Subject: Clamp for laying concrete paving stones by the layer

We run a hire fleet of laying machines, loaders and small excavators, and we repair it in our own workshops. We need a hydraulic clamp that hangs from the boom, takes one layer of paving stones off the pallet and sets it on the sand bed.

A layer weighs up to 400 kg. It measures 700 to 1,100 mm by 1,100 to 1,300 mm, with stones 60 to 120 mm thick that differ by about a millimetre in width. It arrives loose and splayed, so it must be squared from all four sides before it is lifted. Each layer is laid tight against its neighbours, so nothing may stand at its two ends as it goes down. The edge stones must not lift when the clamp lets go. We drive loaded over rough ground, and a burst hose must not drop the layer.

The gripping force is to be 15 kN. Squaring the ends should take no more than 5 s on any of our carriers. The clamp must turn endlessly under the boom. A man on foot steers it by hand, and it must stand 500 N from him.

Dead weight is limited to 225 kg. Set to its narrowest, the clamp must fit a trailer 1.7 m wide.

The carriers have a 30 mm pin and three double-acting circuits: 200 bar, 15 to 75 l/min, up to 20 bar back pressure. Their hoses end in 12L, 24 degree cones with M18 x 1.5.

The clamps work in rain, frost and wet sand. Our mechanics must be able to change worn parts with hand tools.

A steel fabricator will build 300 a year. He has no machine that can take a whole welded frame, and no press tools or moulds will be made for this job.

Regards,
Fleet engineering

**Design reasoning**

## What a loose layer asks for

400 kg weighs 3.9 kN. Rough ground can double that, so I size the hanging parts for 2 g. With 15 kN on two faces, a stiff layer needs a friction coefficient of 3.9 / (2 x 15) = 0.13, or 0.26 at 2 g. A loose layer also slips and sags at its joints, so the jaws must grip low. The finger tips stand 25 mm (bedding side) and 45 mm (machine side) above the underside of a 110 mm layer.

## Four sides to square, two to carry

The main jaws carry. The ends are only squared, then cleared.

| Choice | Taken | Alternative | Why it loses |
|---|---|---|---|
| Jaw guidance | Slides in tubes | Jaw on swinging arms | 400 mm arms over 200 mm of travel change tip height by 400 - √(400² - 100²) = 13 mm |
| Grip cylinder | 40/22 | 32/16 | 603 mm² x 20 MPa - 804 mm² x 2 MPa = 10.5 kN |
| Layer ends | Arms that swing up | Sliding end jaws | A 30 mm rail stays between the new layer and its neighbour |
| Arm drive | Cylinder, rocker and link | Cylinder straight on the arm | The arm turns 187°; one lever meets dead centre first |
| Push-off supply | Sequence valves on the jaw circuit | Its own circuit | The rotator, jaw and arms use all three |

## The path of 15 kN

The cylinder pulls the bedding jaw in. Its rod side gives 877 mm² x 20 MPa = 17.5 kN; 20 bar on the other side takes 2.5 kN back, leaving 15.0 kN.

The pull acts about 240 mm above the finger tips, a moment of 3.6 kN m. It lifts the slides at the guides' mouths and presses their tails down. A nose on each guide carries the upper pad out to 615 mm from the tail pad, so each pad bears 3.6 / 0.615 / 2 = 2.9 kN. At the widest opening 375 mm remain, and 4.8 kN: 4 MPa on a 40 mm pad. The 50 x 100 x 2.5 slide sees 1.8 kN m / 19,000 mm³ = 95 MPa.

The machine jaw rides outside the same guides. Its lower pads lie 50 mm further out, which lengthens their couple from 156 to 206 mm. An M20 spindle takes the grip back to the frame at 17.5 kN / 245 mm² = 71 MPa.

Six pin holes (250 mm), the spindle (230 mm) and the stroke (200 mm) give openings of 580 to 1,260 mm.

The holding valve is flanged to the cylinder, so no supply hose holds the grip. Its gauge port is plugged, because a gauge on the arch would need a thin hose on the locked side, and a burst there would drop the layer. The driver therefore has no reading of the grip; the workshop checks it at that port with a test gauge, the arms up, the feet pushed right in and no stones in the jaws.

## Fingers for uneven stones

Each jaw has 24 leaves, 3 mm thick, at 50 mm pitch; the machine jaw's bolt-on ends add a wider one each. On a 1,100 mm layer 22 of them share the grip: 682 N x cos 25° x 52 mm / (39 x 3² / 6 mm³) = 550 MPa. S355 would yield, so they are spring steel. A leaf bends about 1.4 mm under that load and so follows the stones. One screw holds each.

Three screw-set feet rest on the stones and set the grip depth. Their common range is 65 to 124 mm above the drawn layer's underside. On 60 mm stones the lowest setting leaves the tips 20 and 40 mm off the sand; feet set 15 mm higher bring them to 5 and 25 mm.

## Squaring the ends, then getting out of the way

Each arm has a 50/25 cylinder limited to 50 bar. Its work, 9.8 kN x 0.249 m over 3.26 rad, is a mean of 750 N m. The linkage is laid out for the same torque at the stones, or 750 / 0.403 = 1.9 kN at the rail's lower edge. Sliding a whole 400 kg layer at a friction coefficient of 0.5 takes 1.96 kN, and each arm moves only about half of it.

The estimated peak is 1,770 N m, 25° earlier. One 50 x 50 x 2.5 carrier tube would bear it alone at 247 MPa; two share it. The tubes telescope by 240 mm on M12 spindles.

The 860 mm end rails would catch between the jaws on a narrower layer. A second pair, 680 mm long, therefore comes loose with each clamp, for layers under 880 mm. Two M10 bolts hold each rail.

## Letting go

A bar just inside the machine jaw presses the edge row down before the jaws open. Its 32 mm cylinder, at 40 bar, pushes with 804 mm² x 4 MPa = 3.2 kN.

## Hanging and turning

About 235 kg of clamp and 400 kg of stones hang on a bought rotator of the 1 t class. At 2 g they pull with 12.5 kN, more than 1 t, so its supplier must confirm the shock load. Their inertia is near 180 kg m², so its 350 N m reaches a quarter turn a second in 0.8 s. Regulators hold that speed.

Two springs under the yoke soften the ride, and rods inside them stop the sag. Three slots for each of the yoke's hangers, 84 mm apart, trim the balance. A friction brake damps the swing.

## Pieces for saw, laser and welding torch

At 300 a year without dies, profiles come from stock tube and sheet. Frames can't be machined after welding, so pivots are reamed in line by hand tools and shims take up the tubes' tolerance. Only the near guide steers the jaws; the far one floats.

| Family | Material | Process | What it asks of the shape |
|---|---|---|---|
| Guides, slides, beams, sleeves | S355 | Sawn tube, jig-drilled | Constant section, drain holes |
| Arches, tower, bedding beam, ribs | S355 | Laser, press brake | One thickness, open folds |
| Spindles, nuts, bosses | S355 | Bar, threaded or turned | Round, short bores |
| Pivot pins | C45 | Turned | One headed profile |
| Fingers | Spring steel | Laser from hardened strip | Flat |
| Pads / shims | PA6 / PET | Turned or sawn / laser | Flat faces |
| Handles | S235 | Mandrel-bent tube | Polyamide cores under bolts |
| End rails | S235, galvanised | Sawn and slit tube | Open slot for channel nuts |
| Valve block | Aluminium 6061-T6 | Milled | Six flat sealing faces |

Cylinders, rotator, carrier adapter, valves, wheels, plungers and hoses are bought.

## Assembly, hoses and repair

Frame, jaws and arms are welded and plated; the arms and their linkages are bushed. The two bedding-side feet, pads, cylinder and both jaws follow, then the bench-built side units, valve block, yoke and rotator. Six hoses loop from adapter to rotator; four lines pass through its shaft. Loops leave slack for the settings.

Pivot bushes run dry, so no grease gathers sand. Pivot pins come out after one M8 screw; pads are re-shimmed as they wear.

## Check against the brief

| Target | Verdict |
|---|---|
| 400 kg on rough ground | Missed at 2 g for a loose layer, by estimate (see below); hanging parts to be proof-loaded |
| 15 kN | Missed: 15.0 kN at full back pressure, less seal friction and, at an assumed coefficient of 0.15, up to 4 x 4.8 kN x 0.15 = 2.9 kN at the slide pads |
| Layer sizes | Met: openings of 580 to 1,260 by 962 to 1,442 mm; on the narrowest layer the short end rails leave 700 - 680 = 20 mm between the jaws |
| Stones 60 to 120 mm, 1 mm scatter | To be tested: the feet's range covers them, but on 60 mm stones the machine jaw grips above mid-height unless the feet are set more than 10 mm above their lowest |
| Ends clear when laying | Met, arms up: the side units' lowest part, the crossbar, is then 300 - 110 = 190 mm above a 110 mm layer |
| Edge stones stay down | To be tested |
| Squaring in 5 s | To be tested: 0.98 l at 15 l/min = 3.9 s, plus cushioning |
| Burst hose | To be tested for the supply hoses; no hose lies on the locked side |
| Endless turning, 30 mm pin, 12L hoses | Pin and hose ends met; turning to be tested, as the hose loops clear the handles by only about 20 mm at the narrowest setting |
| 500 N on the handles | Missed at one end of the loop, where one leg takes up to 500 N x 595 mm / 1,155 mm³ = 258 MPa, over the 235 MPa of S235; shared by both legs it is 129 MPa, to be tested |
| 225 kg | Missed: about 259 kg estimated, with rotator and adapter |
| 1.7 m trailer | Met, 1,490 mm |
| Hand-tool repair | Met for fingers, pads, pins and springs; the bushes are pressed in, and drawing them with a screw and sleeves has to be tried |
| Rain, frost, wet sand | To be tested: steel is plated or painted, but bushes and guides have no seals, so their wear in wet sand must be measured |

Weak spots that remain:

- A loose 400 kg layer spanning 1,200 mm is estimated to hold only 1.3 to 1.6 g. Drivers must slow down with it.
- The yoke springs reach about 600 MPa at working load and 800 MPa on their stops. They are wear parts.
- Even in the widest pin hole, feet set out by more than 120 mm are struck if the empty jaw closes fully.
- In one trim slot, with the clamp set down, a main hose bends to about 53 mm; its limit is 55 mm.
- The end rail passes the hand guard at 27 mm, but at only about 8 mm when set three holes in.

None of these changes is in the model that follows yet, and all of them hold up its release:

1. Sling a catch net under the layer for every drive; how to hook it on without reaching under the stones has to be worked out.
2. Reshape the hand guard and handles until the end rail clears both by 100 mm in every hole, raise the hose loops with the handles, and check all of them against each other and the wheel cranks. Set one hole (22 mm) out, the rail passes only about 38 mm under the guard's top and 58 mm under the handles, which must so rise by 42 mm where the loops leave 20 mm.
3. Fit a larger, heavier rotator unless the supplier confirms 12.5 kN.
4. Lengthen the main hose until it bends to no less than 55 mm in every slot.
5. Fit a 45/25 grip cylinder, with its lugs and the draw bars moved clear of the thicker barrel: 1,100 mm² x 20 MPa - 1,590 mm² x 2 MPa - 2.9 kN at the pads = 15.9 kN before seal friction, to be measured at the fingers. Peak loads rise by 25%, so jaws, frame and spindle must be recalculated for 22 kN.
6. Ask fleet engineering whether every carrier bears 259 kg plus whatever these changes add; if not, that addition and 34 kg must come out of tubes and plates.
7. Make the handles' feet of S355 or thicker tube, and recalculate them at their raised height and bolt holes.
8. Fit a stop that keeps the closing jaw off the feet wherever they are set.
9. Work out the yoke springs' fatigue life, and fit stronger ones if it is too short.

design.py (build123d, millimetres) builds the pieces and their assembly, and ends with product, the parts list, where each made piece names the folder of its shop programs. Its other words: bodies: what moves as one, the first standing still; joins: how the copies of a body hold; joints: a tree, each at 0 in the pose drawn; stops: copies that meet at the end of a range; loops: pins that close a linkage; couples: gears, screws, belts and cables; springs: their two ends; cables: drawn only; order: each copy with the way it comes from, and how far; show: about six seconds of the product at work; stands: false if it is held, hung or bolted down; mounted: what a wall, door or bench holds; bends: pressed aside as the other moves; carries: the load of its use; yearly: how many are made in a year; spec: the ratings, loads, sizes and flows of such a product; drives: what moves each axis; tools: tool points with their payload. Part 1 of 4:

FILE: design.py
"""Hydraulic paver laying clamp with two swing-up side arms and a push-off bar."""
from math import asin, atan2, cos, degrees, dist, hypot, radians, sin, tan

from build123d import *

# X is the main grip, with the machine side at +X; Y runs along the jaws. Hollow sections are (wide, high, wall, corner).

SIDES = (-1, 1)  # near, far
M6, M8, M10, M12, M16, M18, M20 = 6, 8, 10, 12, 16, 18, 20
CLEAR = {M6: 6.6, M8: 9, M10: 11, M12: 12.5, M16: 17}
THROUGH = 1500
WELD_PLAY = 0.2
EDGE = 0.5  # chamfer
FINE = 1.5  # pitch of the fine threads
DRAIN = 8  # vents a closed hollow for welding and plating

PAYLOAD, GRIP = 400, 15000  # kg, N
SIDE_TORQUE, SIDE_PEAK = 750, 1770  # N m

# The layer in the jaws: four rows of six pavers, on the sand
PAVER, PAVER_H = 230, 110
ROWS = 4
COLUMNS = 6

# Frame
GUIDE = (70, 120, 3, 8)
GUIDE_Y, GUIDE_Z = 310, 237
GUIDE_X = (-260, 610)  # from, to
GUIDE_TOP = GUIDE_Z + GUIDE[1] / 2
GUIDE_OUT = GUIDE_Y + GUIDE[0] / 2
GUIDE_IN = GUIDE_Y - GUIDE[0] / 2
NOSE_X = (-420, -240)  # from, to
NOSE_T, NOSE_R, NOSE_LIP = 4, 8, 32
SQUARE_50 = (50, 50, 2.5, 5)
SQUARE_45 = (45, 45, 2.5, 5)
SQUARE_40 = (40, 40, 2.5, 5)
BOLSTER_L = 400
SLEEVE = (56, 56, 2, 4)  # drawn tube, with no seam inside
SLEEVE_L, SLEEVE_X = 394, 150
SIGHT_D = 25  # shows the spindle's tip at the nut plate
OUTER_SLEEVE = (60, 56, 2, 4)  # wider, so that the middle sleeve alone sets a side unit's line
OUTER_SLEEVE_L = 120
NUT_PLATE_T, NUT_MOUTH = 12, 16
SLEEVE_Z = GUIDE_TOP + SQUARE_50[1] + SLEEVE[1] / 2
CROSS = (60, 60, 3, 6)
CROSS_X = 90
HOLDER = (50, 50, 2, 4)
HOLDER_X, HOLDER_L = -235, 140
HOLDER_SHIM = (130, 40, 3)  # length, width, thickness
ARCH_T, ARCH_Z, ARCH_FOLD = 3, 310, 145
ARCH_H, ARCH_LEAN = 370, 14
HORN_FOLD, HORN_W = 385, 44  # height of the fold, width
BRACE_T, BRACE_WS = 3, (18, 55)  # thickness; width at foot and head
TOWER_T, TOWER_Y, TOWER_Z = 4, 196, 648
TOWER_H = 168
SKIRT_H, SKIRT_W, SKIRT_LEAN = 68, 356, 29
TRIM_PITCH = 84  # hanger slots
TOWER_RIB = (72, 8, 3)  # width at head and foot, thickness

# Width scales: a tick every 10, each fifth one long
TICK_PITCH, TICK_W, TICK_DEPTH = 10, 1.5, 0.3
TICK_LS = (14, 8, 8, 8, 8)  # lengths

# Slide pads of oil-filled polyamide, on shims that set the play
PAD_D, PAD_GAP = 40, 7
NOSE_GAP = 10
PAD_PLAY = 0.4
PAD_PIN = (8, 10)  # diameter, length
PAD_WEAR = 2  # the pin ends this far under the sliding face
SHIM_T, SHIM_HOLE = 1, 8.5  # a shim is picked at assembly, from none to 3 thick, and again when its pad has worn
PAD_T, NOSE_PAD_T = (gap - PAD_PLAY - SHIM_T for gap in (PAD_GAP, NOSE_GAP))
RIDER_PAD = (156, 60, 5)  # length, width, thickness
RIDER_PIN_XS = (-40, -25)
PRESS = 0.04  # interference
NOSE_PAD_X = -395
FLOOR_PAD_X = -165
WALL_PAD = (-195, -21)  # x, height above the guide's axis
TAIL_PAD = (220, 22)  # the same on the slide

# Pivots: 20 pins in PTFE-lined wrapped bushes to ISO 3547, which run dry so that no grease gathers sand
PIN_D, PIN_PLAY = 20, 0.07
PIN_HEAD = (25, 4)  # diameter, height
PIN_TAP = 18
KEEPER = (7, 16, 4)  # width, length, thickness
BUSH_D, BUSH_L = 23, 15
BOSS_D = 32
LUG_T, EYE_W, SIDE_PLAY = 6, 36, 0.5
SHORT_PIN = EYE_W + 2 * SIDE_PLAY + 2 * LUG_T
HINGE_PIN, LONG_PIN = 68, 76
SHIM_RING = (28, 2)  # diameter, thickness

# Fingers
FINGER_PITCH, FINGER_GAP, FINGER_L = 50, 1, 110
FINGER_T, FINGER_HOLE = 3, 92
FINGER_FREE = 52  # length below the flange
FINGER_NECK = 5  # room for a rib on each side
STACK_H = 4.2  # three spring washers
JAW_L, JAW_R = 1200, 8
GUSSET_T, RIB_T = 4, 2.5
FINGER_YS = [(k + 0.5) * FINGER_PITCH - JAW_L / 2 for k in range(JAW_L // FINGER_PITCH)]

# Bedding-side jaw; its origin is the beam's outer top corner
BED = Pos(-595, 0, 262)
BED_TOP, BED_T = 92, 4
BED_LIP = (11, 64)  # out, down
BED_WEB, BED_SLOPE, BED_TIP = 80, 30, 184
BED_RIB_YS = range(FINGER_PITCH - JAW_L // 2, JAW_L // 2, FINGER_PITCH)  # between all fingers
SOCKET_X, SOCKET_Y = 38, 430
SLIDE = (50, 100, 2.5, 5)
SLIDE_X = (BED.position.X + BED_T, 245)  # from, to
SLIDE_TAIL = 120  # the top runs on so much further
BAR_T, BAR_H, BAR_Y = 6, 44, 35
WIDTH_PITCH = 50
WIDTH_HOLES = range(-3, 3)
RAM_X, RAM_Z, RAM_EYE_X = 120, 265, -310

# Machine-side jaw; its origin is the beam's inner bottom corner
MACHINE = Pos(412, 0, 167)
BEAM = (40, 120, 3, 6)
RIDER = (90, 140, 3.6, 8)
RIDER_X, RIDER_L = 410, 160
RIDER_TOE = 50  # the bottom runs on so much further
STRIP_X = (28, 76)  # back edge, fold
STRIP_T, STRIP_SLOPE, STRIP_TIP = 5, 25, 136.7
MACHINE_RIB_YS = (100, 250, 550)  # a gusset on each side of an outrigger serves as one too
EDGE_BAR = (20, 4)  # width, thickness
BEAM_STRAP = (22, 170)  # width, length
DOUBLER = (30, 74, 5)  # length, width, thickness
DOUBLER_OFF = 61  # from the middle of a pad
RIDER_IN = GUIDE_Y - RIDER[0] / 2
RIDER_OUT = GUIDE_Y + RIDER[0] / 2
END_L = 75
SPIGOT = (30, 60, 3, 6)
SPIGOT_L = 175
SPIGOT_SLEEVE = (20, 33.6)  # diameter, length
SPIGOT_BOLT_YS = (525, 570)
MACHINE_RANGE = (-130, 100)  # in, out
SPINDLE_Z, SPINDLE_L, SPINDLE_THREAD = 207, 575, 300
NUT_D, NUT_L, NUT_THREAD = 36, 70, 36
THRUST_PLATE = (90, 108, 10)  # width, height, thickness
PACK = (50, 26)  # diameter, height
COLLAR = (36, 16, 6)  # diameter, length, cross pin
SPINDLE_HEAD = (30, 30)  # across flats, length
SPINDLE_STUB, HEAD_THREAD = 5, 38  # the spindle stands out of its head for the locking weld
STAND_OFF = (28, 40)  # diameter, length
SHOULDER = (16, 25, 18)  # diameter, length and thread of a pivot screw to ISO 7379
CATCH_Y, CATCH_T, LINK_T = 70, 8, 10
BOX_Y, BOX_T, BOX_TOP = 218, 2, 298
BOX_BACK = 195
TIE = (16, 5)  # width, thickness
TIE_Y = 170
COVER_T = 1.2
BOX_BOLTS = ((134, 208), (152, 141))  # x, z

# Push-off
PUSH_PIVOT = (-55, 188)  # x, z
TAIL_T = 5
PIVOT_SHOULDER_L = 30  # of the links' screws; the far link floats on it, and so takes up the weldments' widths
PIVOT_SHIM_D = 22
PUSH_BAR = (392, 145)  # x, z
PUSH_L = 1000
PUSH_SWING = 11.5  # degrees
PUSH_TUBE = (40, 40, 2, 4)
PUSH_LINK_END = (355, 138)  # x, z
PUSH_BOLT_XS = (310, 345)
PUSH_END = (35, 35, 2, 4)
PUSH_END_YS = (380, 665)  # from, to
PUSH_SHOE_L, PUSH_PLUNGER_Y = 45, 470
PUSH_RAM_X, PUSH_RAM_Y = 386, -70
PUSH_RAM_ZS = (182, 410)  # rod pin, base pin

# Depth feet and wheels
FOOT_X, FOOT_Z, FOOT_PLUNGER_X = -370, 250, -201
STOP_AT = (295, 70)  # x, y of the machine side's depth stop; its disc lies clear of the push-off bar's arc
STOP_DROP = 14  # it is mounted lower than the feet, so that all its travel lies under the push-off bar
FOOT_Y = GUIDE_OUT + HOLDER_SHIM[2] + HOLDER[0] / 2
SETTING_PITCH, SETTING_STEPS, SETTING_HOLE = 30, 4, 12.5
FOOT_OUT_STEPS = 6  # further holes, for wide layers
FOOT_ARM = (45, 45, 2, 4)
FOOT_POST = (30, 3.5)  # diameter, wall
FOOT_POST_ZS = (146, 326)
FOOT_LEG = (22, 3.5)  # diameter, wall
FOOT_LEG_L = 130
FOOT_NUT = (21, 20, 2.5)  # diameter, length, weld chamfer
FOOT_KEY_Z, FOOT_SLOT = 160, 8.5
FOOT_DISC = (100, 6)  # diameter, thickness
FOOT_RANGE = (-45, 28)  # down, up
FOOT_SCREW_ZS, FOOT_THREAD = (200, 350), 95
FOOT_HEAD_L, FOOT_SOCKET, FOOT_PIN_Z = 32, 16, 342
FOOT_SLIDE_L, FOOT_COPE = 430, 6
BAIL = (6, 38, 150)  # wire, width, length
BAIL_PIN_D, BAIL_Z = 8, 358
PLUNGER_BOSS = (30, 12)  # diameter, height
PLUNGER_PULL = 10
WHEEL_X, WHEEL_Y, WHEEL_Z = 684, 425, 78
WHEEL = (140, 40, 36)  # diameter, width, hub
WHEEL_RANGE = (-50, 40)  # down, up
POST = (55, 3)  # diameter, wall
POST_ZS = (225, 415)
LEG = (48, 3)  # diameter, wall
LEG_ZS = (55, 340)
OUTRIGGER_Z, OUTRIGGER_COPE = 256, 13
KEY_Z, KEY_SLOT = 245, 10.5
KEY_BOSS = (22, 10)  # diameter, height
CAP_T = 5
PLUG_L = 20
WHEEL_SPINDLE_ZS = (255, 446)
WHEEL_THREAD = 132
CRANK_HEAD = (40, 53)  # diameter, height
CRANK_DRAG = 2.5  # two disc springs, 3.7 free
CRANK_D, CRANK_Z, CRANK_PIN_Z = 12, 462, 433
WHEEL_COLLAR = (30, 12)  # diameter, height
CRANK_PATH = [(20, 0, 0), (-55, 0, 0), (-112, 0, -118), (-112, 0, -150)]
CRANK_R = 20

# Side units; their origin is the middle of the hinge axis, +Y outward
HINGE_Y = 655
TUBE_Z = -64
SWING = 187  # degrees
SIDE_RANGE = (-210, 30)  # in, out
HINGE_Z = SLEEVE_Z - TUBE_Z
CROSSBAR_TOP = TUBE_Z - SQUARE_50[1] / 2
CROSSBAR_L, CRADLE_T = 530, 5
TUBE_END, TUBE_L = 25, 460
TUBE_STOP_Y = TUBE_END - TUBE_L + 12  # stop screw
SPINDLE_GUIDE_T, SPINDLE_GUIDE_HOLES = 5, (13, 15)  # for its own spindle, and for the other unit's
LEG_X = 220
LEVER_X = -75
SIDE_SPINDLE_AT = (-9, -8)  # off the middle tube's axis
SIDE_SPINDLE_L, SIDE_THREAD = 750, 280
SIDE_TIP = 1.5  # chamfer
SIDE_HEAD = (19, 14)  # across flats, length
SIDE_STUB, SIDE_HEAD_THREAD = 3, 19  # the spindle stands out of its head for the locking weld
SIDE_COLLAR = (22, 14, 4)  # diameter, length, cross pin
CAP_PLATE = 8
CAP_BLOCK = (24, 40, 15)  # length, height, thickness
SIDE_DRAG = 3.8  # three disc springs, 4.8 free
LUG_PIN = (-70, 142)  # y, z: arm to link
KNEE_PIN = (-60, 17)  # link to rocker
ROCKER_PIN = (38, -68)  # rocker to cradle
ROD_PIN = (-85, -30)  # rod to rocker
BASE_PIN = (-480, 24)  # barrel to cradle
ROCKER_R = 20  # round the knee pin and the rod pin
FACE_Y = -85
BRIDGE_T, BRIDGE_W, BRIDGE_TOP = 4, 516, 225
KINK_Z, KINK_L = 97, 82
CHEEK_T = 5
LEG_W = SQUARE_40[0] + 2 * SIDE_PLAY + 2 * CHEEK_T
RAIL_POST_ZS = (120, 336)
RAIL_BOLT_Z, RAIL_STEP = 190, 22
POST_STRIP = (150, 20, 8)  # length, width, thickness
RAIL = (30, 50, 2, 4)
RAIL_L, RAIL_SLOT, RAIL_X = 860, 20, -34  # a loose second pair, cut to 680, serves layers under 880
RAIL_Z = 371
RAIL_HOLE_XS = (-244, -168, 168, 244)
RAIL_BAR_L, RAIL_BAR_T, RAIL_SCREW_X = 560, 5, 150
CHANNEL_NUT = (36, 42, 8)  # length, width, thickness; too large across its corners to turn in the rail

# Handles
SOCKET = (41, 5)  # diameter, wall
SOCKET_YS = (-65, 40)
SOCKET_Z, HANDLE_BOLT_IN = -48, 75
SOCKET_BOLT_Y = SOCKET_YS[1] - HANDLE_BOLT_IN
HANDLE_X = LEG_X + HINGE_PIN / 2 + SOCKET[0] / 2
HANDLE = (30, 2)  # diameter, wall
HANDLE_POST = (35, 2)  # diameter, wall
HANDLE_Y, HANDLE_Z, HANDLE_R = -240, 510, 75
HANDLE_FOOT_R, HANDLE_FOOT_TOP, HANDLE_POST_Z = 120, 330, 82
HANDLE_POST_END = -5
HANDLE_BOLT_ZS = (142, 294)
LOOP_YS = (-130, 20, 285)  # end, kink, grip
LOOP_RISE = 8
GUARD = (22, 2)  # diameter, wall
GUARD_SLEEVE = (32, 4.5)  # diameter, wall
GUARD_SCREW_Z = 68
GUARD_SLEEVE_L, GUARD_Y = 80, LOOP_YS[0] + HANDLE_BOLT_IN
GUARD_FOOT = (44, 16)  # off the socket's axis
GUARD_LEAN, GUARD_R = 17, 55
GUARD_END = 16
CORE_D, CORE_END = 25.4, 15  # polyamide rod that the handles' bolts clamp on
CORE_DEEP = 10

# Suspension and rotator
YOKE_Z = 796
YOKE_SLEEVE = (52, 56)  # diameter, length
SHAFT_D = 40
YOKE_W = YOKE_SLEEVE[0] + 2 * LUG_T
YOKE_BLOCK = 40
HANGER_Y, HANGER_Z = 150, 860
HANGER = (48, 6)  # width, thickness
SPRING = (72, 10, 96)  # outside, wire, fitted length
SPRING_FREE, SPRING_COILS = 119, 4
SEAT = (76, 4)  # diameter, thickness
SPRING_Z = TOWER_Z + TOWER_H - SPRING[2]
SAG = 16  # down to the stop rods, which leave the spring 10 short of solid
STOP_ROD = (12, SPRING[2] - SAG)  # diameter, length
STOP_ROD_Y = 19
CHAIN = (7, 49, 28)  # wire, pitch, width
SCREW_LINK = (66, 11, 22)  # pitch; its sleeve's flats and length
CHAIN_LINKS, CHAIN_X, CHAIN_Y = 3, 200, 55
CHAIN_Z, CHAIN_SLACK = 812, SAG + 2
CHAIN_EYE, CHAIN_STEP = 12, (20, 10)  # diameter; along and up from one hole to the next
ROTATOR_Z = 866
PORT_Z = 842
PORT_FAN = (42, 14, -14, -42)  # degrees
HEAD_TURN = -37  # degrees
BRAKE_Z = 1051
PENDULUM = (-56, 46)  # degrees about the swing brake, until the head meets the adapter
CARRIER_PIN_Z = 1278
COUPLING_PITCH = 42  # room for a spanner on each
MOTOR_PAD = (84, 76, 34)  # face from the axis, width, height
HEAD_PORT_ZS = (946, 994, 1032)  # the motor's pair, and two pairs for the shaft's passages
BULKHEAD_Y, BULKHEAD_Z, BULKHEAD_T = 72, 1243, 6
MOTOR_COUPLINGS = (4, 3)  # the two of the adapter's six that feed the motor, each through a flow regulator

# Cylinders: bore, barrel, rod, stroke, closed length, eye outside, eye bore, eye width
MAIN_RAM = (40, 50, 22, 200, 370, 36, PIN_D, 2 * (BAR_Y - SIDE_PLAY) - BAR_T)
MAIN_RANGE = (-140, 60)  # open, closed
SPARE_STROKE = 3  # left in a side cylinder when its rocker lies on the stop
SIDE_STROKE = 252  # its cushioned end stops the arm at the stones, with the rod clear of the rocker's boss
SIDE_RAM = (50, 60, 25, SIDE_STROKE, dist(BASE_PIN, ROD_PIN) - SPARE_STROKE, 36, PIN_D, EYE_W)
PUSH_RAM = (32, 40, 16, 90, PUSH_RAM_ZS[1] - PUSH_RAM_ZS[0], 26, 12.2, 46)
CHECK = (60, 60, 30)  # the holding valve on the main cylinder: length, width, height
CHECK_PAD = (230, 44, 41)  # its pad: from the base pin, width, face above the axis
CHECK_SCREW_Y, CHECK_GRIP, CHECK_TAP = 15, 22, 16

# Valve block, with M18 x 1.5 ports for 12L hose ends to ISO 8434-1
BLOCK_YS = (-120, 183)  # from, to
BLOCK_H, BLOCK_T, BLOCK_UP = 88, 58, 135
RECESS_YS, RECESS_FLOOR = (-30, 80), 20  # between the side lines and the main lines
SIDE_LINES = (-95, -55)
MAIN_LINES = (105, 155)
BLOCK_BOLTS = [(y, s) for y in (-10, 60) for s in (-22, 22)]
PORT_DEPTH, PORT_OFF = 14, 14
GALLERY_D = 8
RISER_D = 10
PILOT_D, PILOT_AT = 9, 26
FITTING_L, REGULATOR_L = 55, 75
CAVITY = ((M20 - FINE, 34), (12, 46))  # diameter and depth of a cartridge's chamber and of its reamed seal bore
SEAL_DRILL = (11.6, 47.5)  # diameter, depth
LEAD_IN = (15, 60)  # diameter and angle of the cone that takes a seal into its bore
LINES = SIDE_LINES + MAIN_LINES
BACK_UPS = (-PORT_OFF, -PORT_OFF, PORT_OFF, PORT_OFF)


# ---------------------------------------------------------------- sketches


def closed(spots):
    """A face from (start, middle, end) arcs, or plain corners, joined by straight lines."""
    edges = []
    for (a, m, b), (following, _, _) in zip(spots, spots[1:] + spots[:1]):
        if m is not None:
            edges.append(Edge.make_three_point_arc(a, m, b))
        if (following - b).length > 1e-6:
            edges.append(Edge.make_line(b, following))
    face = Face(Wire(edges))
    return face if face.normal_at().Z > 0 else -face


def corner(before, here, after, r):
    """The arc of radius r that rounds a corner."""
    if not r:
        return here, None, here
    u, v = (before - here).normalized(), (after - here).normalized()
    half = radians(u.get_angle(v)) / 2
    return here + u * (r / tan(half)), here + (u + v).normalized() * (r / sin(half) - r), here + v * (r / tan(half))


def outline(*corners):
    """A face through corners (x, y) or (x, y, radius)."""
    at = [Vector(*c[:2]) for c in corners]
    return closed([corner(at[k - 1], at[k], at[(k + 1) % len(at)], c[2] if len(c) > 2 else 0) for k, c in enumerate(corners)])


def symmetric(*half):
    """An outline from its right half."""
    return outline(*half, *[(-c[0], *c[1:]) for c in reversed(half) if c[0]])


def belt(*discs):
    """A face drawn taut, anticlockwise, round discs (x, y, radius) and corners (x, y)."""
    discs = [(Vector(*d[:2]), d[2] if len(d) > 2 else 0) for d in discs]
    normals = [atan2((b - a).Y, (b - a).X) - radians(90) + asin((ra - rb) / (b - a).length) for (a, ra), (b, rb) in zip(discs, discs[1:] + discs[:1])]
    spots = []
    for (centre, r), start, end in zip(discs, normals[-1:] + normals[:-1], normals):
        a, m, b = (centre + Vector(cos(t), sin(t)) * r for t in (start, start + (end - start) % radians(360) / 2, end))
        spots.append((a, m if r else None, b))
    return closed(spots)


def folded(t, r, *line):
    """The section of a folded sheet: t thick to the left of a line, with inside radius r."""
    at = [Vector(*p) for p in line]
    ways = [(b - a).normalized() for a, b in zip(at, at[1:])]
    this, other = [], []
    for p, u, v in zip(at, ways[:1] + ways, ways + ways[-1:]):
        turn, normal = u.cross(v).Z, Vector(-u.Y - v.Y, u.X + v.X) * (t / (1 + u.dot(v)))
        radii = (0, 0) if abs(turn) < 1e-6 else (r + t, r) if turn > 0 else (r, r + t)
        this.append((p.X, p.Y, radii[0]))
        other.append((p.X + normal.X, p.Y + normal.Y, radii[1]))
    return outline(*this, *reversed(other))


def oblong(w, h, r=0):
    return symmetric((w / 2, -h / 2, r), (w / 2, h / 2, r))


def hollow(w, h, wall, r):
    """The section of a rectangular tube."""
    return Face(oblong(w, h, r).outer_wire(), [oblong(w - 2 * wall, h - 2 * wall, r - wall).outer_wire()])


def ring(d, wall=0):
    """The section of a round tube, or of a rod."""
    return Face(Wire.make_circle(d / 2), [Wire.make_circle(d / 2 - wall)] if wall else [])


def hexagon(af):
    return outline(*[(af / 2 / cos(radians(30)) * cos(radians(a)), af / 2 / cos(radians(30)) * sin(radians(a))) for a in range(0, 360, 60)])


def bush_profile(d, bore, length, edge=EDGE):
    """Half the section of a bush with broken edges, standing on z = 0."""
    r, b = d / 2, bore / 2
    return Plane.XZ * outline((b + edge, 0), (r - edge, 0), (r, edge), (r, length - edge), (r - edge, length), (b + edge, length), (b, length - edge), (b, edge))


def bent_line(r, *points):
    """The centre line of a bent tube or rod."""
    at = [Vector(*p) for p in points]
    spots = [(at[0], None, at[0]), *[corner(a, b, c, r) for a, b, c in zip(at, at[1:], at[2:])], (at[-1], None, at[-1])]
    return Wire([e for (_, _, start), (a, m, b) in zip(spots, spots[1:]) for e in (Edge.make_line(start, a), *([] if m is None else [Edge.make_three_point_arc(a, m, b)]))])


def on(plane, *spots):
    """Places on a plane, for holes."""
    return Locations(*[plane.location * Pos(*s) for s in spots or [(0, 0)]])


def at(point, way=(0, 0, 1), x_dir=None):
    """A place whose z points that way."""
    return Plane(origin=point, z_dir=way, x_dir=x_dir).location


def slope(knee, angle):
    """The outer face of a jaw's sloping flange: x along the jaw, y up the slope, z toward the stones."""
    way = 1 if angle > 0 else -1
    return Plane(origin=(knee[0], 0, knee[1]), x_dir=(0, way, 0), z_dir=(way * cos(radians(angle)), 0, abs(sin(radians(angle)))))


def down(plane, s, depth=0):
    """(x, z) of the point s down a slope and depth toward the stones."""
    p = plane.from_local_coords((0, -s, depth))
    return p.X, p.Z


BED_FACE, STRIP_FACE = slope((0, -BED_WEB), BED_SLOPE), slope((STRIP_X[1], 0), -STRIP_SLOPE)
ARCH_FACE = slope((ARCH_T, ARCH_FOLD), ARCH_LEAN)
LAYER_X = sum(jaw.position.X + down(face, tip, t + FINGER_T)[0] for jaw, face, tip, t in ((BED, BED_FACE, BED_TIP, BED_T), (MACHINE, STRIP_FACE, STRIP_TIP, STRIP_T))) / 2


def bored_tube(section, length, across=(), upright=(), below=(), start=None):
    """A rectangular tube along x, with holes (d, x, z) through both sides, (d, x, y) through top and bottom, and (d, x, y) through the bottom only."""
    with BuildPart() as part:
        extrude(Plane.YZ.offset(-length / 2 if start is None else start) * hollow(*section), length)
        for plane, holes in ((Plane.XZ, across), (Plane.XY, upright)):
            for d, *spot in holes:
                with on(plane, spot):
                    Hole(d / 2)
        for d, *spot in below:
            with on(Plane.XY.offset(-section[1] / 2), spot):
                Hole(d / 2, 10)
    return part.part


def drains(length):
    return [(DRAIN, side * (length / 2 - 2 * DRAIN), 0) for side in SIDES]


def ticks(face, travel):
    """The marks of a scale that starts at a plane's origin and runs along its x."""
    return [face * belt((x, 0, TICK_W / 2), (x, TICK_LS[k % len(TICK_LS)], TICK_W / 2)) for k, x in enumerate(range(0, travel[1] - travel[0] + 1, TICK_PITCH))]


def plate(shape, t, *holes):
    """A flat plate about z = 0, with holes (d, x, y)."""
    with BuildPart() as part:
        extrude(shape, t / 2, both=True)
        for d, *spot in holes:
            with on(Plane.XY, spot):
                Hole(d / 2)
    return part.part


def bush(d, bore, length, pin=0):
    """A turned bush on z = 0, with a cross hole if it is pinned."""
    with BuildPart() as part:
        revolve(bush_profile(d, bore, length), Axis.Z)
        if pin:
            with on(Plane.XZ, (0, length / 2)):
                Hole(pin / 2)
    return part.part


def rod(d, length, pin=0, *pin_zs, edge=EDGE):
    """A straight rod from z = 0 up, with chamfered ends and cross holes if it is pinned."""
    with BuildPart() as part:
        extrude(ring(d), length)
        chamfer(part.edges().filter_by(GeomType.CIRCLE), edge)
        for z in pin_zs:
            with on(Plane.XZ, (0, z)):
                Hole(pin / 2)
    return part.part


def mitred(tube, x, h, run):
    """A tube h high, cut off on a slant from x at its bottom to x + run at its top."""
    with BuildPart() as part:
        add(tube)
        extrude(Plane.XZ * outline((x - run / 2, -h), (x + THROUGH, -h), (x + THROUGH, h), (x + 1.5 * run, h)), h, both=True, mode=Mode.SUBTRACT)
    return part.part


def bent(section, r, points, holes=()):
    """A bent tube or rod, with cross holes (d, point, way)."""
    line = bent_line(r, *points)
    with BuildPart() as part:
        sweep(Plane(origin=line @ 0, z_dir=line % 0) * ring(*section), line)
        for d, point, way in holes:
            with Locations(at(point, way)):
                Hole(d / 2, section[0])
    return part.part


# ---------------------------------------------------------------- frame

STOP_SCREW_X = RIDER_X + RIDER_L / 2 + RIDER_TOE * RIDER[2] / RIDER[1] + MACHINE_RANGE[1] + 8
SCALE_Z = 28
MAIN_SCALE = Plane(origin=(RIDER_X + RIDER_L / 2 + RIDER_TOE * (0.5 - SCALE_Z / RIDER[1]) + MACHINE_RANGE[0], -GUIDE[0] / 2, SCALE_Z), x_dir=(1, 0, 0), z_dir=(0, -1, 0))  # read at the rider's end


def make_guide():
    """Guide tube. Its mouth is mitred, so that the bedding beam can run in under the nose."""
    x0, x1, h = *GUIDE_X, GUIDE[1]
    with BuildPart() as part:
        extrude(Plane.YZ.offset(x0 - h / 2) * hollow(*GUIDE), x1 - x0 + h / 2)
        extrude(Plane.XZ * outline((x0 - h, h), (x0 - h, -h), (x0 + h, -h)), h, both=True, mode=Mode.SUBTRACT)
        with on(Plane.XZ, WALL_PAD):
            Hole(PAD_PIN[0] / 2)
        with on(Plane.XY.offset(-h / 2), (FLOOR_PAD_X, 0)):
            Hole(PAD_PIN[0] / 2, 10)
        with on(Plane.XY.offset(h / 2), (STOP_SCREW_X, 0)):
            Hole(CLEAR[M10] / 2, 10)
        extrude(ticks(MAIN_SCALE, MACHINE_RANGE), -TICK_DEPTH, mode=Mode.SUBTRACT)
    return part.part


def make_nose():
    """Saddle over the guide's mouth; it holds the slide down against the grip."""
    (x0, x1), w, deep = NOSE_X, GUIDE[0] / 2, 72
    knee = GUIDE_X[0] - GUIDE[1] / 2 + NOSE_LIP
    with BuildPart() as part:
        extrude(Plane.YZ.offset(x0) * folded(NOSE_T, NOSE_R, (-w, -deep), (-w, 0), (w, 0), (w, -deep)), x1 - x0)
        extrude(Plane.XZ * outline((x0, -NOSE_LIP), (knee, -NOSE_LIP, 10), (knee + deep - NOSE_LIP, -deep), (x0, -deep)), 2 * w, both=True, mode=Mode.SUBTRACT)
        with on(Plane.XY, (NOSE_PAD_X, 0)):
            Hole(PAD_PIN[0] / 2)
    return part.part


def make_bolster():
    return bored_tube(SQUARE_50, BOLSTER_L)


def make_carrier_sleeve():
    return bored_tube(SLEEVE, SLEEVE_L, upright=[(SIGHT_D, SIGHT_D, 0)], start=0)


def make_outer_sleeve():
    return bored_tube(OUTER_SLEEVE, OUTER_SLEEVE_L, start=0)


NUT_MOUTHS = [at((side * SIDE_SPINDLE_AT[0], SIDE_SPINDLE_AT[1], -side * NUT_PLATE_T / 2), (0, 0, -side)) for side in SIDES]


def make_nut_plate():
    # Between the two middle sleeves, tapped and countersunk for both side spindles
    with BuildPart() as part:
        extrude(oblong(SLEEVE[0] + 10, SLEEVE[1] + 10, 6), NUT_PLATE_T / 2, both=True)
        with Locations(*NUT_MOUTHS):
            CounterSinkHole(M12 / 2, NUT_MOUTH / 2, counter_sink_angle=90)
    return part.part


def make_cross_beam():
    return bored_tube(CROSS, 2 * GUIDE_IN, across=[(NUT_D, 0, 0)], below=drains(2 * GUIDE_IN))


def make_spindle_nut():
    """Round bar with M20 at its lower end and a clearance bore above."""
    with BuildPart() as part:
        revolve(bush_profile(NUT_D - WELD_PLAY, M20, NUT_L), Axis.Z)
        extrude(Plane.XY.offset(NUT_THREAD) * ring(M20 + 1), NUT_L, mode=Mode.SUBTRACT)
    return part.part


def make_cylinder_lug():
    # Hooks over the cross beam; its origin is the pin
    top, back, front = SPINDLE_Z + CROSS[1] / 2 - RAM_Z, CROSS_X + CROSS[0] / 2 - RAM_X, CROSS_X - CROSS[0] / 2 - RAM_X
    return plate(belt((0, 0, 22), (front, top + 12), (front, top), (back, top), (back, top - 45), (back + 14, top - 45)), BAR_T, (PIN_D, 0, 0))


def make_foot_holder():
    with BuildPart() as part:
        extrude(Plane.YZ * hollow(*HOLDER), HOLDER_L)
        with on(Plane.XY.offset(HOLDER[1] / 2), (FOOT_PLUNGER_X - HOLDER_X, 0)):
            Hole(SETTING_HOLE / 2, 10)
    return part.part


def make_holder_shim():
    # Lets the foot's slide pass the nose
    return plate(oblong(*HOLDER_SHIM[:2], 3), HOLDER_SHIM[2])


def make_plunger_boss():
    """Weld boss, M20 x 1.5."""
    return bush(PLUNGER_BOSS[0], M20, PLUNGER_BOSS[1])


def arch(holes):
    """Portal that stands across the bolsters and carries the tower; its head leans inward, and two horns rise to the tower's flanges."""
    foot, waist, lean = GUIDE_Y + SQUARE_50[0] / 2, 295, radians(ARCH_LEAN)
    neck = (TOWER_Z - ARCH_Z - ARCH_FOLD) / cos(lean)
    hip = neck - (waist - TOWER_Y) / tan(radians(SKIRT_LEAN)) / cos(lean)
    brow, horn_x, tip = (ARCH_H - ARCH_FOLD) / cos(lean), ARCH_T - (HORN_FOLD - ARCH_FOLD) * tan(lean), TOWER_Z + TOWER_H - ARCH_Z
    with BuildPart() as part:
        extrude(Plane.XZ * folded(ARCH_T, 8, (ARCH_T, 0), (ARCH_T, ARCH_FOLD), (horn_x, HORN_FOLD), (horn_x, tip)), foot, both=True)
        extrude(Plane.YZ * symmetric((foot, -10), (foot, 37), (waist, ARCH_FOLD - 10), (waist, tip - 30), (TOWER_Y, tip - 10), (TOWER_Y - 10, tip)), foot, both=True, mode=Mode.INTERSECT)
        extrude(ARCH_FACE * symmetric((foot, -THROUGH), (foot, hip), (waist, hip), (TOWER_Y, neck), (TOWER_Y, THROUGH)), foot, both=True, mode=Mode.INTERSECT)
        extrude(Plane.YZ * symmetric((250, 0), (215, ARCH_FOLD - 10), (215, ARCH_FOLD + 12)), 20, both=True, mode=Mode.SUBTRACT)
        extrude(ARCH_FACE * symmetric((215, 5), (215, 20), (150, 72, 20)), 20, both=True, mode=Mode.SUBTRACT)
        extrude(ARCH_FACE * symmetric((TOWER_Y - HORN_W, brow, 10), (TOWER_Y - HORN_W, THROUGH)), foot, both=True, mode=Mode.SUBTRACT)
        for d, *spot in holes:
            with on(ARCH_FACE, spot):
                Hole(d / 2, 10)
    return part.part


def make_valve_arch():
    return arch([(30, -y, BLOCK_UP + s) for y, s in zip(LINES, BACK_UPS)] + [(CLEAR[M8], -y, BLOCK_UP + s) for y, s in BLOCK_BOLTS])


def make_plain_arch():
    return arch([])


BRACE_FOOT = (GUIDE_Y, GUIDE_TOP + SQUARE_50[1])  # y, z
BRACE_HEAD = (TOWER_Y + SKIRT_H * tan(radians(SKIRT_LEAN)) + TOWER_T / 2 * cos(radians(SKIRT_LEAN)), TOWER_Z - SKIRT_H + TOWER_T / 2 * sin(radians(SKIRT_LEAN)))
BRACE_LEAN = atan2(BRACE_FOOT[0] - BRACE_HEAD[0], BRACE_HEAD[1] - BRACE_FOOT[1])


def make_arch_brace():
    # Web behind an arch's leg, from the bolster to the tower's skirt; its origin is the leg's foot
    foot, head = BRACE_T / 2 * tan(BRACE_LEAN), dist(BRACE_FOOT, BRACE_HEAD) - BRACE_T / 2 * tan(radians(SKIRT_LEAN) - BRACE_LEAN)
    knee = (ARCH_Z + ARCH_FOLD - ARCH_T * tan(radians(ARCH_LEAN / 2)) - BRACE_FOOT[1]) / cos(BRACE_LEAN) - foot
    back = (knee - head) * cos(BRACE_LEAN) * tan(radians(ARCH_LEAN))
    return plate(outline((0, foot), (0, knee, 20), (back, head), (back - BRACE_WS[1], head), (-BRACE_WS[0], SLEEVE[1] + 10, 30), (-BRACE_WS[0], foot)), BRACE_T)


def make_tower_plate():
    """Web with pointed windows, a flared skirt, and a flange with three trim slots for the hanger."""
    top, foot, flange = 230, 205, HANGER_Y - TOWER_Y
    window = symmetric((0, 12, 3), (36, 50, 3), (36, 88, 3), (0, 112, 3))
    notch = symmetric((0, 122, 3), (28, 150, 3))
    with BuildPart() as part:
        extrude(Plane.YZ * folded(TOWER_T, 8, (flange - 40, TOWER_H), (0, TOWER_H), (0, 0), (SKIRT_H * tan(radians(SKIRT_LEAN)), -SKIRT_H)), top, both=True)
        extrude(Plane.XZ * symmetric((SKIRT_W / 2, -2 * SKIRT_H), (SKIRT_W / 2, 6), (foot, 14), (top, TOWER_H - 16), (top, 2 * TOWER_H)), top, both=True, mode=Mode.INTERSECT)
        extrude([Plane.XZ * Pos(k * TRIM_PITCH, 0) * window for k in (-1, 0, 1)], 10, both=True, mode=Mode.SUBTRACT)
        extrude([Plane.XZ * Pos(k * TRIM_PITCH, 0) * notch for k in (-1.5, -0.5, 0.5, 1.5)], 10, both=True, mode=Mode.SUBTRACT)
        extrude([Pos(k * TRIM_PITCH, flange, TOWER_H) * oblong(HANGER[0] + 1, HANGER[1] + 1) for k in (-1, 0, 1)], 10, both=True, mode=Mode.SUBTRACT)
    return part.part


def make_tower_rib():
    # On each side of the spring, from the flange down to the skirt's fold
    head, foot, t = TOWER_RIB
    return plate(outline((0, 3), (0, TOWER_H - 10), (-10, TOWER_H), (-head, TOWER_H), (-head, TOWER_H - foot, 4), (-foot, 3, 4)), t)


def make_slide_pad():
    return bush(PAD_D, PAD_PIN[0], PAD_T)


def make_slide_shim():
    return plate(ring(PAD_D), SHIM_T, (SHIM_HOLE, 0, 0))


def make_rider_shim():
    return plate(oblong(*RIDER_PAD[:2], 3), SHIM_T, *[(SHIM_HOLE, x, 0) for x in RIDER_PIN_XS])


def make_rider_pad():
    """Wide enough to bear on the guide's corners."""
    with BuildPart() as part:
        extrude(oblong(*RIDER_PAD[:2]), RIDER_PAD[2])
        with on(Plane.XY, *[(x, 0) for x in RIDER_PIN_XS]):
            Hole(PAD_PIN[0] / 2)
    return part.part


def make_nose_pad():
    return bush(PAD_D, PAD_PIN[0], NOSE_PAD_T)


def pin_profile(length):
    r, (head, high) = (PIN_D - PIN_PLAY) / 2, PIN_HEAD
    return Plane.XZ * outline((0, -length), (r - 1, -length), (r, 1 - length), (r, 0), (head / 2, 0), (head / 2, high - 1), (head / 2 - 1, high), (0, high))


PIN_FLAT = PIN_D / 2 + EDGE


def pivot_pin(length):
    """Headed pin. The flat of its head lies against a keeper, so that it turns in the bushes only; a washer and an M8 screw close its tip."""
    with BuildPart() as part:
        revolve(pin_profile(length), Axis.Z)
        extrude(Pos(PIN_FLAT + PIN_D / 2, 0) * oblong(PIN_D, PIN_D), PIN_HEAD[1], mode=Mode.SUBTRACT)
        extrude(Plane.XY.offset(-length) * ring(M8), PIN_TAP, mode=Mode.SUBTRACT)
        extrude(Plane.XY.offset(-length) * ring(6.8), PIN_TAP + 4, mode=Mode.SUBTRACT)
    return part.part


def make_pin_keeper():
    return plate(oblong(*KEEPER[:2], 1), KEEPER[2])


def make_short_pin():
    return pivot_pin(SHORT_PIN)


def make_hinge_pin():
    return pivot_pin(HINGE_PIN)


def make_long_pin():
    return pivot_pin(LONG_PIN)


# ---------------------------------------------------------------- bedding-side jaw


def finger(pitch):
    """Spring leaf; its origin is the screw hole on its back."""
    w, edge = (pitch - FINGER_GAP) / 2, FINGER_FREE - FINGER_HOLE
    with BuildPart() as part:
        extrude(symmetric((w, -FINGER_HOLE, 3), (w, edge - 16), (w - FINGER_NECK, edge - 2, 15), (w - FINGER_NECK, FINGER_L - FINGER_HOLE, 3)), FINGER_T)
        Hole(CLEAR[M10] / 2)
    return part.part


def make_finger():
    return finger(FINGER_PITCH)


def make_wide_finger():
    return finger(END_L)


def make_bedding_beam():
    """Folded beam: lip, top, web and the sloping flange for the fingers. The slides lie in two notches."""
    notch = Pos(BED_TOP, 0, -BED_T - JAW_R - 4) * oblong(3 * BED_TOP, SLIDE[0] + 1)
    with BuildPart() as part:
        extrude(Plane.XZ * folded(BED_T, JAW_R, (BED_TOP + BED_LIP[0], -BED_LIP[1]), (BED_TOP, 0), (0, 0), (0, -BED_WEB), down(BED_FACE, BED_TIP - FINGER_FREE)), JAW_L / 2, both=True)
        for side in SIDES:
            extrude(Pos(0, side * GUIDE_Y) * notch, BED_WEB, mode=Mode.SUBTRACT)
            extrude(Pos(BED_TOP, side * GUIDE_Y, -BED_WEB) * oblong(BED_TOP / 2, SLIDE[0] + 1), BED_WEB, mode=Mode.SUBTRACT)
        with on(BED_FACE, *[(y, FINGER_HOLE - BED_TIP) for y in FINGER_YS]):
            Hole(CLEAR[M10] / 2, 10)
        with on(Plane.XY, *[(SOCKET_X, side * SOCKET_Y) for side in SIDES]):
            Hole((PLUNGER_BOSS[0] + 2 * WELD_PLAY) / 2, 10)
    return part.part


SOCKET_TUBE_YS = (GUIDE_Y + SLIDE[0] / 2, JAW_L / 2 - GUSSET_T)


def make_socket_tube():
    # Takes a plug-in jaw end, and closes the beam's overhang against twisting
    y0, y1 = SOCKET_TUBE_YS
    return bored_tube(SQUARE_50, y1 - y0, below=[(SETTING_HOLE, SOCKET_Y - y0, 0)], start=0)


BED_KNEE = (BED_T, -BED_WEB + BED_T * tan(radians(BED_SLOPE / 2)), JAW_R)
RIB_TIP = [down(BED_FACE, BED_TIP - FINGER_FREE - 2, BED_T + depth) for depth in (0, 8)]


def bedding_plate(t, window, play, flare, *front):
    """A plate across the inside of the beam, notched for the socket tube."""
    w, low = SQUARE_50[0] / 2 + play, -BED_T - SQUARE_50[1] - min(play, 0)
    with BuildPart() as part:
        extrude(outline((BED_T, -BED_T, JAW_R), BED_KNEE, *front), t / 2, both=True)
        extrude(Pos(SOCKET_X, 0) * outline((-w, 0), (-w, low, SQUARE_50[3]), (w, low, SQUARE_50[3]), (w + flare, 0)), t, both=True, mode=Mode.SUBTRACT)
        extrude(window, t, both=True, mode=Mode.SUBTRACT)
    return part.part


def make_bedding_gusset():
    tip = down(BED_FACE, BED_TIP - FINGER_L - 6, BED_T)
    return bedding_plate(GUSSET_T, Pos(33, -82) * ring(24), -SQUARE_50[2], 14, tip, (tip[0] + 5, tip[1] + 3), (BED_TOP - 6, -22), (BED_TOP - 12, -BED_T))


def make_bedding_rib():
    # Carries the flange down to its edge, between the necks of two fingers
    lean = atan2(*BED_LIP)
    lip = [(BED_TOP + z * tan(lean) - BED_T / cos(lean), -z) for z in (BED_LIP[1] - 2, BED_T)]
    return bedding_plate(RIB_T, outline((22, -74, 10), (80, -74, 10), (66, -150, 8)), WELD_PLAY, 0, *RIB_TIP, lip[0], (*lip[1], JAW_R))


def make_slide_rib():
    # The same under a slide
    top = GUIDE_Z - SLIDE[1] / 2 - BED.position.Z
    return plate(outline((BED_T, top), BED_KNEE, *RIB_TIP, (BED_TOP, top)), RIB_T, (30, 56, top - 32))


TOP_PAD_X = TAIL_PAD[0] + SLIDE_TAIL


def make_slide():
    """Its mitred tail carries the upper pad far back, against the jaw's overhanging weight."""
    d = PAD_PIN[0]
    tube = bored_tube(SLIDE, SLIDE_X[1] + SLIDE_TAIL - SLIDE_X[0], across=[(d, *TAIL_PAD)], upright=[(d, TOP_PAD_X, 0)], below=[(d, TAIL_PAD[0], 0)], start=SLIDE_X[0])
    return mitred(tube, SLIDE_X[1], SLIDE[1], SLIDE_TAIL)


BAR_XS = [RAM_EYE_X - BED.position.X + k * WIDTH_PITCH for k in WIDTH_HOLES]
BAR_STOP_XS = (BAR_XS[0] - MAIN_RAM[5] / 2 - 7, BAR_XS[-1] + MAIN_RAM[5] / 2 + 7)


def make_draw_bar():
    """Rides on the beam's top and lip; the width pin goes in one of its six holes."""
    z, end = RAM_Z - BED.position.Z, BAR_STOP_XS[1] + 13
    top, bottom = z + BAR_H / 2, z - BAR_H / 2
    lip = (BED_TOP + BED_LIP[0] * 55 / BED_LIP[1], -55)
    shape = outline((24, 0), (BED_TOP, 0, BED_T + JAW_R), lip, (lip[0] + 12, lip[1]), (lip[0] + 45, bottom, 15), (end, bottom, 8), (end, top, 8), (BED_TOP, top, 30), (24, 12, 5))
    return plate(shape, BAR_T, *[(PIN_D + 0.3, x, z) for x in BAR_XS], *[(M8, x, z) for x in BAR_STOP_XS])


WIDTH_PIN_L, WIDTH_CLIP_D, WIDTH_CLIP_HOLE = LONG_PIN + 14, 4, 4.2


def make_width_pin():
    r = (PIN_D - PIN_PLAY) / 2
    with BuildPart() as part:
        revolve(Plane.XZ * outline((0, -WIDTH_PIN_L), (r - 2, -WIDTH_PIN_L), (r, 3 - WIDTH_PIN_L), (r, 0), (15, 0), (15, 11), (14, 12), (0, 12)), Axis.Z)
        with on(Plane.XZ, (0, -LONG_PIN - WIDTH_CLIP_D)):
            Hole(WIDTH_CLIP_HOLE / 2)
    return part.part


# ---------------------------------------------------------------- machine-side jaw


def make_rider():
    """Short sleeve that rides outside the guide. Its mitred toe carries the lower pad far out, against the grip's moment."""
    d = PAD_PIN[0]
    with BuildPart() as part:
        add(bored_tube(RIDER, RIDER_L + RIDER_TOE, across=[(d, x, 0) for x in RIDER_PIN_XS], below=[(d, RIDER_TOE - x, 0) for x in RIDER_PIN_XS], start=-RIDER_L / 2))
        with on(Plane.XY.offset(RIDER[1] / 2), *[(x, 0) for x in RIDER_PIN_XS]):
            Hole(d / 2, 10)
    return mitred(part.part, RIDER_L / 2 + RIDER_TOE, RIDER[1], -RIDER_TOE)


def make_rider_doubler():
    # Over the two ends that bear the grip's moment
    return plate(oblong(*DOUBLER[:2], 3), DOUBLER[2])


def make_beam_strap():
    # Under a rider, beside the finger strip: it takes the beam's pull past the rider's thin walls
    return plate(oblong(*BEAM_STRAP, 2), STRIP_T)


SPINDLE_UP = SPINDLE_Z - MACHINE.position.Z - BEAM[1] / 2


def make_middle_beam():
    return bored_tube(BEAM, 2 * RIDER_IN, across=[(M20 + 1, 0, SPINDLE_UP)], below=[(DRAIN, x, 6) for _, x, _ in drains(2 * RIDER_IN)])


SPIGOT_Z = BEAM[2] + SPIGOT[1] / 2


def make_outer_beam():
    return bored_tube(BEAM, JAW_L / 2 - RIDER_OUT, across=[(CLEAR[M10], y - RIDER_OUT, side * (BEAM[1] / 2 - SPIGOT_Z)) for y in SPIGOT_BOLT_YS for side in SIDES], start=0)


def make_end_beam():
    return bored_tube(BEAM, END_L, start=0)


def make_spigot():
    # Tongue of a bolt-on jaw end; its origin is the end of the main beam
    return bored_tube(SPIGOT, SPIGOT_L, across=[(SPIGOT_SLEEVE[0], y - JAW_L / 2, 0) for y in SPIGOT_BOLT_YS], start=END_L - 5 - SPIGOT_L)


def make_spigot_sleeve():
    # Welded through the spigot, so that the bolt clamps the beam's walls on solid steel
    return bush(SPIGOT_SLEEVE[0], CLEAR[M10], SPIGOT_SLEEVE[1])


def make_end_cap():
    return plate(oblong(BEAM[0] - 2 * BEAM[2], BEAM[1] - 2 * BEAM[2], BEAM[3] - BEAM[2]), BEAM[2])


def strip(length, ys):
    """Folded flange under the machine beam, for the fingers."""
    with BuildPart() as part:
        extrude(Plane.XZ * folded(STRIP_T, JAW_R, down(STRIP_FACE, STRIP_TIP - FINGER_FREE), (STRIP_X[1], 0), (STRIP_X[0], 0)), length / 2, both=True)
        with on(STRIP_FACE, *[(y, FINGER_HOLE - STRIP_TIP) for y in ys]):
            Hole(CLEAR[M10] / 2, 10)
    return part.part


def make_finger_strip():
    return strip(JAW_L, FINGER_YS)


def make_end_strip():
    return strip(END_L, [0])


EDGE_BAR_S = STRIP_TIP - FINGER_FREE - 3 - EDGE_BAR[1] / 2


def make_edge_bar():
    # Stands behind the edge over which the fingers lever, and spans from gusset to gusset
    return plate(oblong(JAW_L, EDGE_BAR[0]), EDGE_BAR[1])

def strip_plate(tip, belly, *holes):
    """A plate that ties the back of the finger strip to the beam."""
    w, s, top = BEAM[0], EDGE_BAR_S - EDGE_BAR[1] / 2, BEAM[1] - BEAM[3]
    return plate(outline((w, 0), (STRIP_X[1], 0, STRIP_T + JAW_R), down(STRIP_FACE, s), down(STRIP_FACE, s, -tip), (100, -belly, 10), (102, 38, 10), (w + 20, top, 5), (w, top)), GUSSET_T, *holes)


def make_machine_gusset():
    return strip_plate(10, 18)


def make_strip_rib():
    # As deep as the edge bar that it carries
    return strip_plate(EDGE_BAR[0], 30, (36, 68, 36), (20, 61, 74))


def make_thrust_plate():
    # Spreads the spindle's pull over the whole height of the beam
    return plate(oblong(*THRUST_PLATE[:2], 6), THRUST_PLATE[2], (M20 + 1, 0, SPINDLE_UP))


PACK_X = MACHINE.position.X + BEAM[0] + THRUST_PLATE[2]
HEAD_X = PACK_X + PACK[1] + 3
SPINDLE_X, COLLAR_X = HEAD_X + SPINDLE_HEAD[1] + SPINDLE_STUB - SPINDLE_L, MACHINE.position.X - COLLAR[1]


def make_main_spindle():
    # M20 is rolled on both ends
    return rod(M20, SPINDLE_L, COLLAR[2], COLLAR_X + COLLAR[1] / 2 - SPINDLE_X)


def hex_head(af, length, d):
    with BuildPart() as part:
        extrude(hexagon(af), length)
        Hole(d / 2)
    return part.part


def make_main_head():
    """For a 30 box spanner. Its thread carries the grip; the weld only locks it."""
    return hex_head(*SPINDLE_HEAD, M20)


def make_main_collar():
    return bush(COLLAR[0], M20 + 0.5, *COLLAR[1:])


STAND_OFF_SEAT = SHOULDER[1] - LINK_T - SIDE_PLAY
STAND_OFF_TAP = STAND_OFF_SEAT + SHOULDER[2] + 3


def make_stand_off():
    """Welded post; a shoulder screw bottoms in its counterbore."""
    d, length = STAND_OFF
    with BuildPart() as part:
        extrude(ring(d), length)
        chamfer(part.edges().filter_by(GeomType.CIRCLE), EDGE)
        with on(Plane.XY.offset(length)):
            Hole(SHOULDER[0] / 2, STAND_OFF_SEAT)
            Hole(M12 / 2, STAND_OFF_TAP)
            Hole(5.1)
    return part.part


def make_catch():
    # Drops over the spindle's hexagon; its origin is the pivot
    jaw, rest = SPINDLE_HEAD[0] / 2 + 1, SPINDLE_HEAD[0] / 2 / cos(radians(30))
    x = -CATCH_Y
    return plate(belt((0, 0, 16), (x + jaw, rest + 14), (x - jaw - 12, rest + 14), (x - jaw - 12, -2), (x - jaw, -2), (x - jaw, rest), (x + jaw, rest), (x + jaw, -4)), CATCH_T, (M16, 0, 0))


def make_tail():
    """Reaches back along the guide, to the push-off link's pivot, which is its origin."""
    end, root = MACHINE.position.X - 8 - PUSH_PIVOT[0], RIDER_X - RIDER_L / 2 - PUSH_PIVOT[0]
    return plate(belt((0, 0, 18), (end, -18), (end, 30), (root, 30)), TAIL_T)


def make_box_side():
    w = BEAM[0]
    return plate(outline((w, 70), (100, 70, 10), (BOX_BACK, 122), (BOX_BACK, 165), (BOX_BACK - 6, 262, 10), (BOX_BACK - 24, BOX_TOP, 5), (w + 20, BOX_TOP, 5), (w, BOX_TOP - 24, 5)), BOX_T, *[(CLEAR[M10], *b) for b in BOX_BOLTS])


def make_box_tie():
    return plate(oblong(TIE[0], 2 * BOX_Y + BOX_T, 2), TIE[1], *[(M6, 0, side * TIE_Y) for side in SIDES])


TIE_X, TIE_Z = 85, 143


def make_box_cover():
    top, back = BOX_TOP + TIE[1], BOX_BACK + TIE[1]
    with BuildPart() as part:
        extrude(Plane.XZ * folded(COVER_T, 3, (30, top), (back - 12, top), (back, top - 52), (back, BEAM[1])), BOX_Y + 6, both=True)
        with on(Plane.XY.offset(top), *[(TIE_X, side * TIE_Y) for side in SIDES]):
            Hole(CLEAR[M6] / 2, 5)
        with on(Plane.YZ.offset(back), *[(side * TIE_Y, TIE_Z) for side in SIDES]):
            Hole(CLEAR[M6] / 2, 5)
    return part.part


# ---------------------------------------------------------------- push-off


def make_mast():
    # Carries the push-off cylinder above the beam
    pin, top = (PUSH_RAM_X - MACHINE.position.X, PUSH_RAM_ZS[1] - MACHINE.position.Z), BEAM[1]
    return plate(belt((*pin, 16), (-16, top - 35), (0, top - 35), (0, top), (BEAM[0] - 4, top), (BEAM[0] - 4, top + 15)), LUG_T, (CLEAR[M12], *pin))


def make_push_bar():
    with BuildPart() as part:
        extrude(Plane.YZ * hollow(*PUSH_TUBE), PUSH_L / 2, both=True)
        with on(Plane.XY.offset(PUSH_TUBE[1] / 2), *[(side * PUSH_PLUNGER_Y, 0) for side in SIDES]):
            Hole(SETTING_HOLE / 2, 10)
    return part.part


def make_push_end():
    y0, y1 = PUSH_END_YS
    return bored_tube(PUSH_END, y1 - y0, across=[(SETTING_HOLE, PUSH_PLUNGER_Y - y0 + k * SETTING_PITCH, 0) for k in range(SETTING_STEPS + 1)], start=0)


def make_push_shoe():
    return bored_tube(SQUARE_40, PUSH_SHOE_L)


PUSH_REACH = (PUSH_LINK_END[0] - PUSH_PIVOT[0], PUSH_LINK_END[1] - PUSH_PIVOT[1])
PUSH_BOLTS = [(x - PUSH_PIVOT[0], (x - PUSH_PIVOT[0]) * PUSH_REACH[1] / PUSH_REACH[0]) for x in PUSH_BOLT_XS]


def make_push_link():
    """Flat bar with a square end at its pivot."""
    w, length = 15, hypot(*PUSH_REACH)
    bar = Rot(0, 0, degrees(atan2(*PUSH_REACH[::-1]))) * outline((-w - 3, -w, 2), (length + w, -w, w), (length + w, w, w), (-w - 3, w, 2))
    return plate(bar, LINK_T, (M16, 0, 0), *[(CLEAR[M8], *b) for b in PUSH_BOLTS])


def make_link_lug():
    """Joins the bar to a link; it shares the link's origin."""
    x, z = PUSH_BAR[0] - PUSH_TUBE[0] / 2 - PUSH_PIVOT[0], PUSH_BAR[1] - PUSH_PIVOT[1]
    return plate(belt((*PUSH_BOLTS[0], 15), (x, z - 16), (x, z + 16)), LUG_T, *[(CLEAR[M8], *b) for b in PUSH_BOLTS])


def make_push_lug():
    foot = PUSH_BAR[1] + PUSH_TUBE[1] / 2 - PUSH_RAM_ZS[0]
    return plate(belt((0, 0, 14), (-12, foot), (22, foot)), LUG_T, (CLEAR[M12], 0, 0))


# ---------------------------------------------------------------- depth feet and wheels


def coped_tube(section, start, end, post, **holes):
    """A rectangular tube along x whose end is hollowed for a round post at the origin."""
    with BuildPart() as part:
        add(bored_tube(section, end - start, start=start, **holes))
        extrude(ring(post), section[1], both=True, mode=Mode.SUBTRACT)
    return part.part


FOOT_STEPS = range(-FOOT_OUT_STEPS, SETTING_STEPS + 1)


def make_foot_slide():
    return coped_tube(FOOT_ARM, FOOT_COPE, FOOT_SLIDE_L, FOOT_POST[0], across=[(SETTING_HOLE, FOOT_PLUNGER_X - FOOT_X - k * SETTING_PITCH, 0) for k in FOOT_STEPS])


def make_stop_arm():
    # Holds the machine side's depth stop
    return coped_tube(FOOT_ARM, FOOT_COPE, MACHINE.position.X - STOP_AT[0], FOOT_POST[0], below=[(DRAIN, FOOT_POST[0], 0)])


def keyed_post(section, zs, d, key_z):
    """Outer tube of a screw jack, with a hole for the key of its leg."""
    with BuildPart() as part:
        extrude(ring(*section), zs[1] - zs[0])
        with on(Plane.YZ.offset(section[0] / 2), (0, key_z - zs[0])):
            Hole(d / 2, 10)
    return part.part


def make_foot_post():
    return keyed_post(FOOT_POST, FOOT_POST_ZS, PAD_PIN[0], FOOT_KEY_Z)


def make_foot_cap():
    return plug(FOOT_POST, CLEAR[M12])


FOOT_LEG_Z, FOOT_HEAD_Z = PAVER_H + FOOT_DISC[1], FOOT_POST_ZS[1] + CAP_T + SIDE_DRAG
FOOT_COLLAR_Z = FOOT_POST_ZS[1] + CAP_T - PLUG_L - SIDE_COLLAR[1]
FOOT_PIN_ZS = (FOOT_COLLAR_Z + SIDE_COLLAR[1] / 2, FOOT_PIN_Z)
FOOT_SLOT_ZS = [FOOT_KEY_Z - v - FOOT_LEG_Z for v in reversed(FOOT_RANGE)]


def make_foot_leg():
    """Slides in the post; a pin in its slot keeps it from turning."""
    with BuildPart() as part:
        extrude(ring(*FOOT_LEG), FOOT_LEG_L)
        extrude(Plane.YZ * belt(*[(0, z, FOOT_SLOT / 2) for z in FOOT_SLOT_ZS]), FOOT_LEG[0], mode=Mode.SUBTRACT)
    return part.part


def make_foot_nut():
    # M12. Its weld lies in the chamfer and is dressed flush, to pass in the post
    (d, length, weld), b = FOOT_NUT, M12 / 2
    with BuildPart() as part:
        revolve(Plane.XZ * outline((b + EDGE, 0), (d / 2 - weld, 0), (d / 2, weld), (d / 2, length - EDGE), (d / 2 - EDGE, length), (b + EDGE, length), (b, length - EDGE), (b, EDGE)), Axis.Z)
    return part.part


def make_foot_screw():
    # M12 is rolled on its lower end. It doesn't rise, so that a side unit's handle passes over its head
    return rod(M12, FOOT_SCREW_ZS[1] - FOOT_SCREW_ZS[0], SIDE_COLLAR[2], *[z - FOOT_SCREW_ZS[0] for z in FOOT_PIN_ZS])
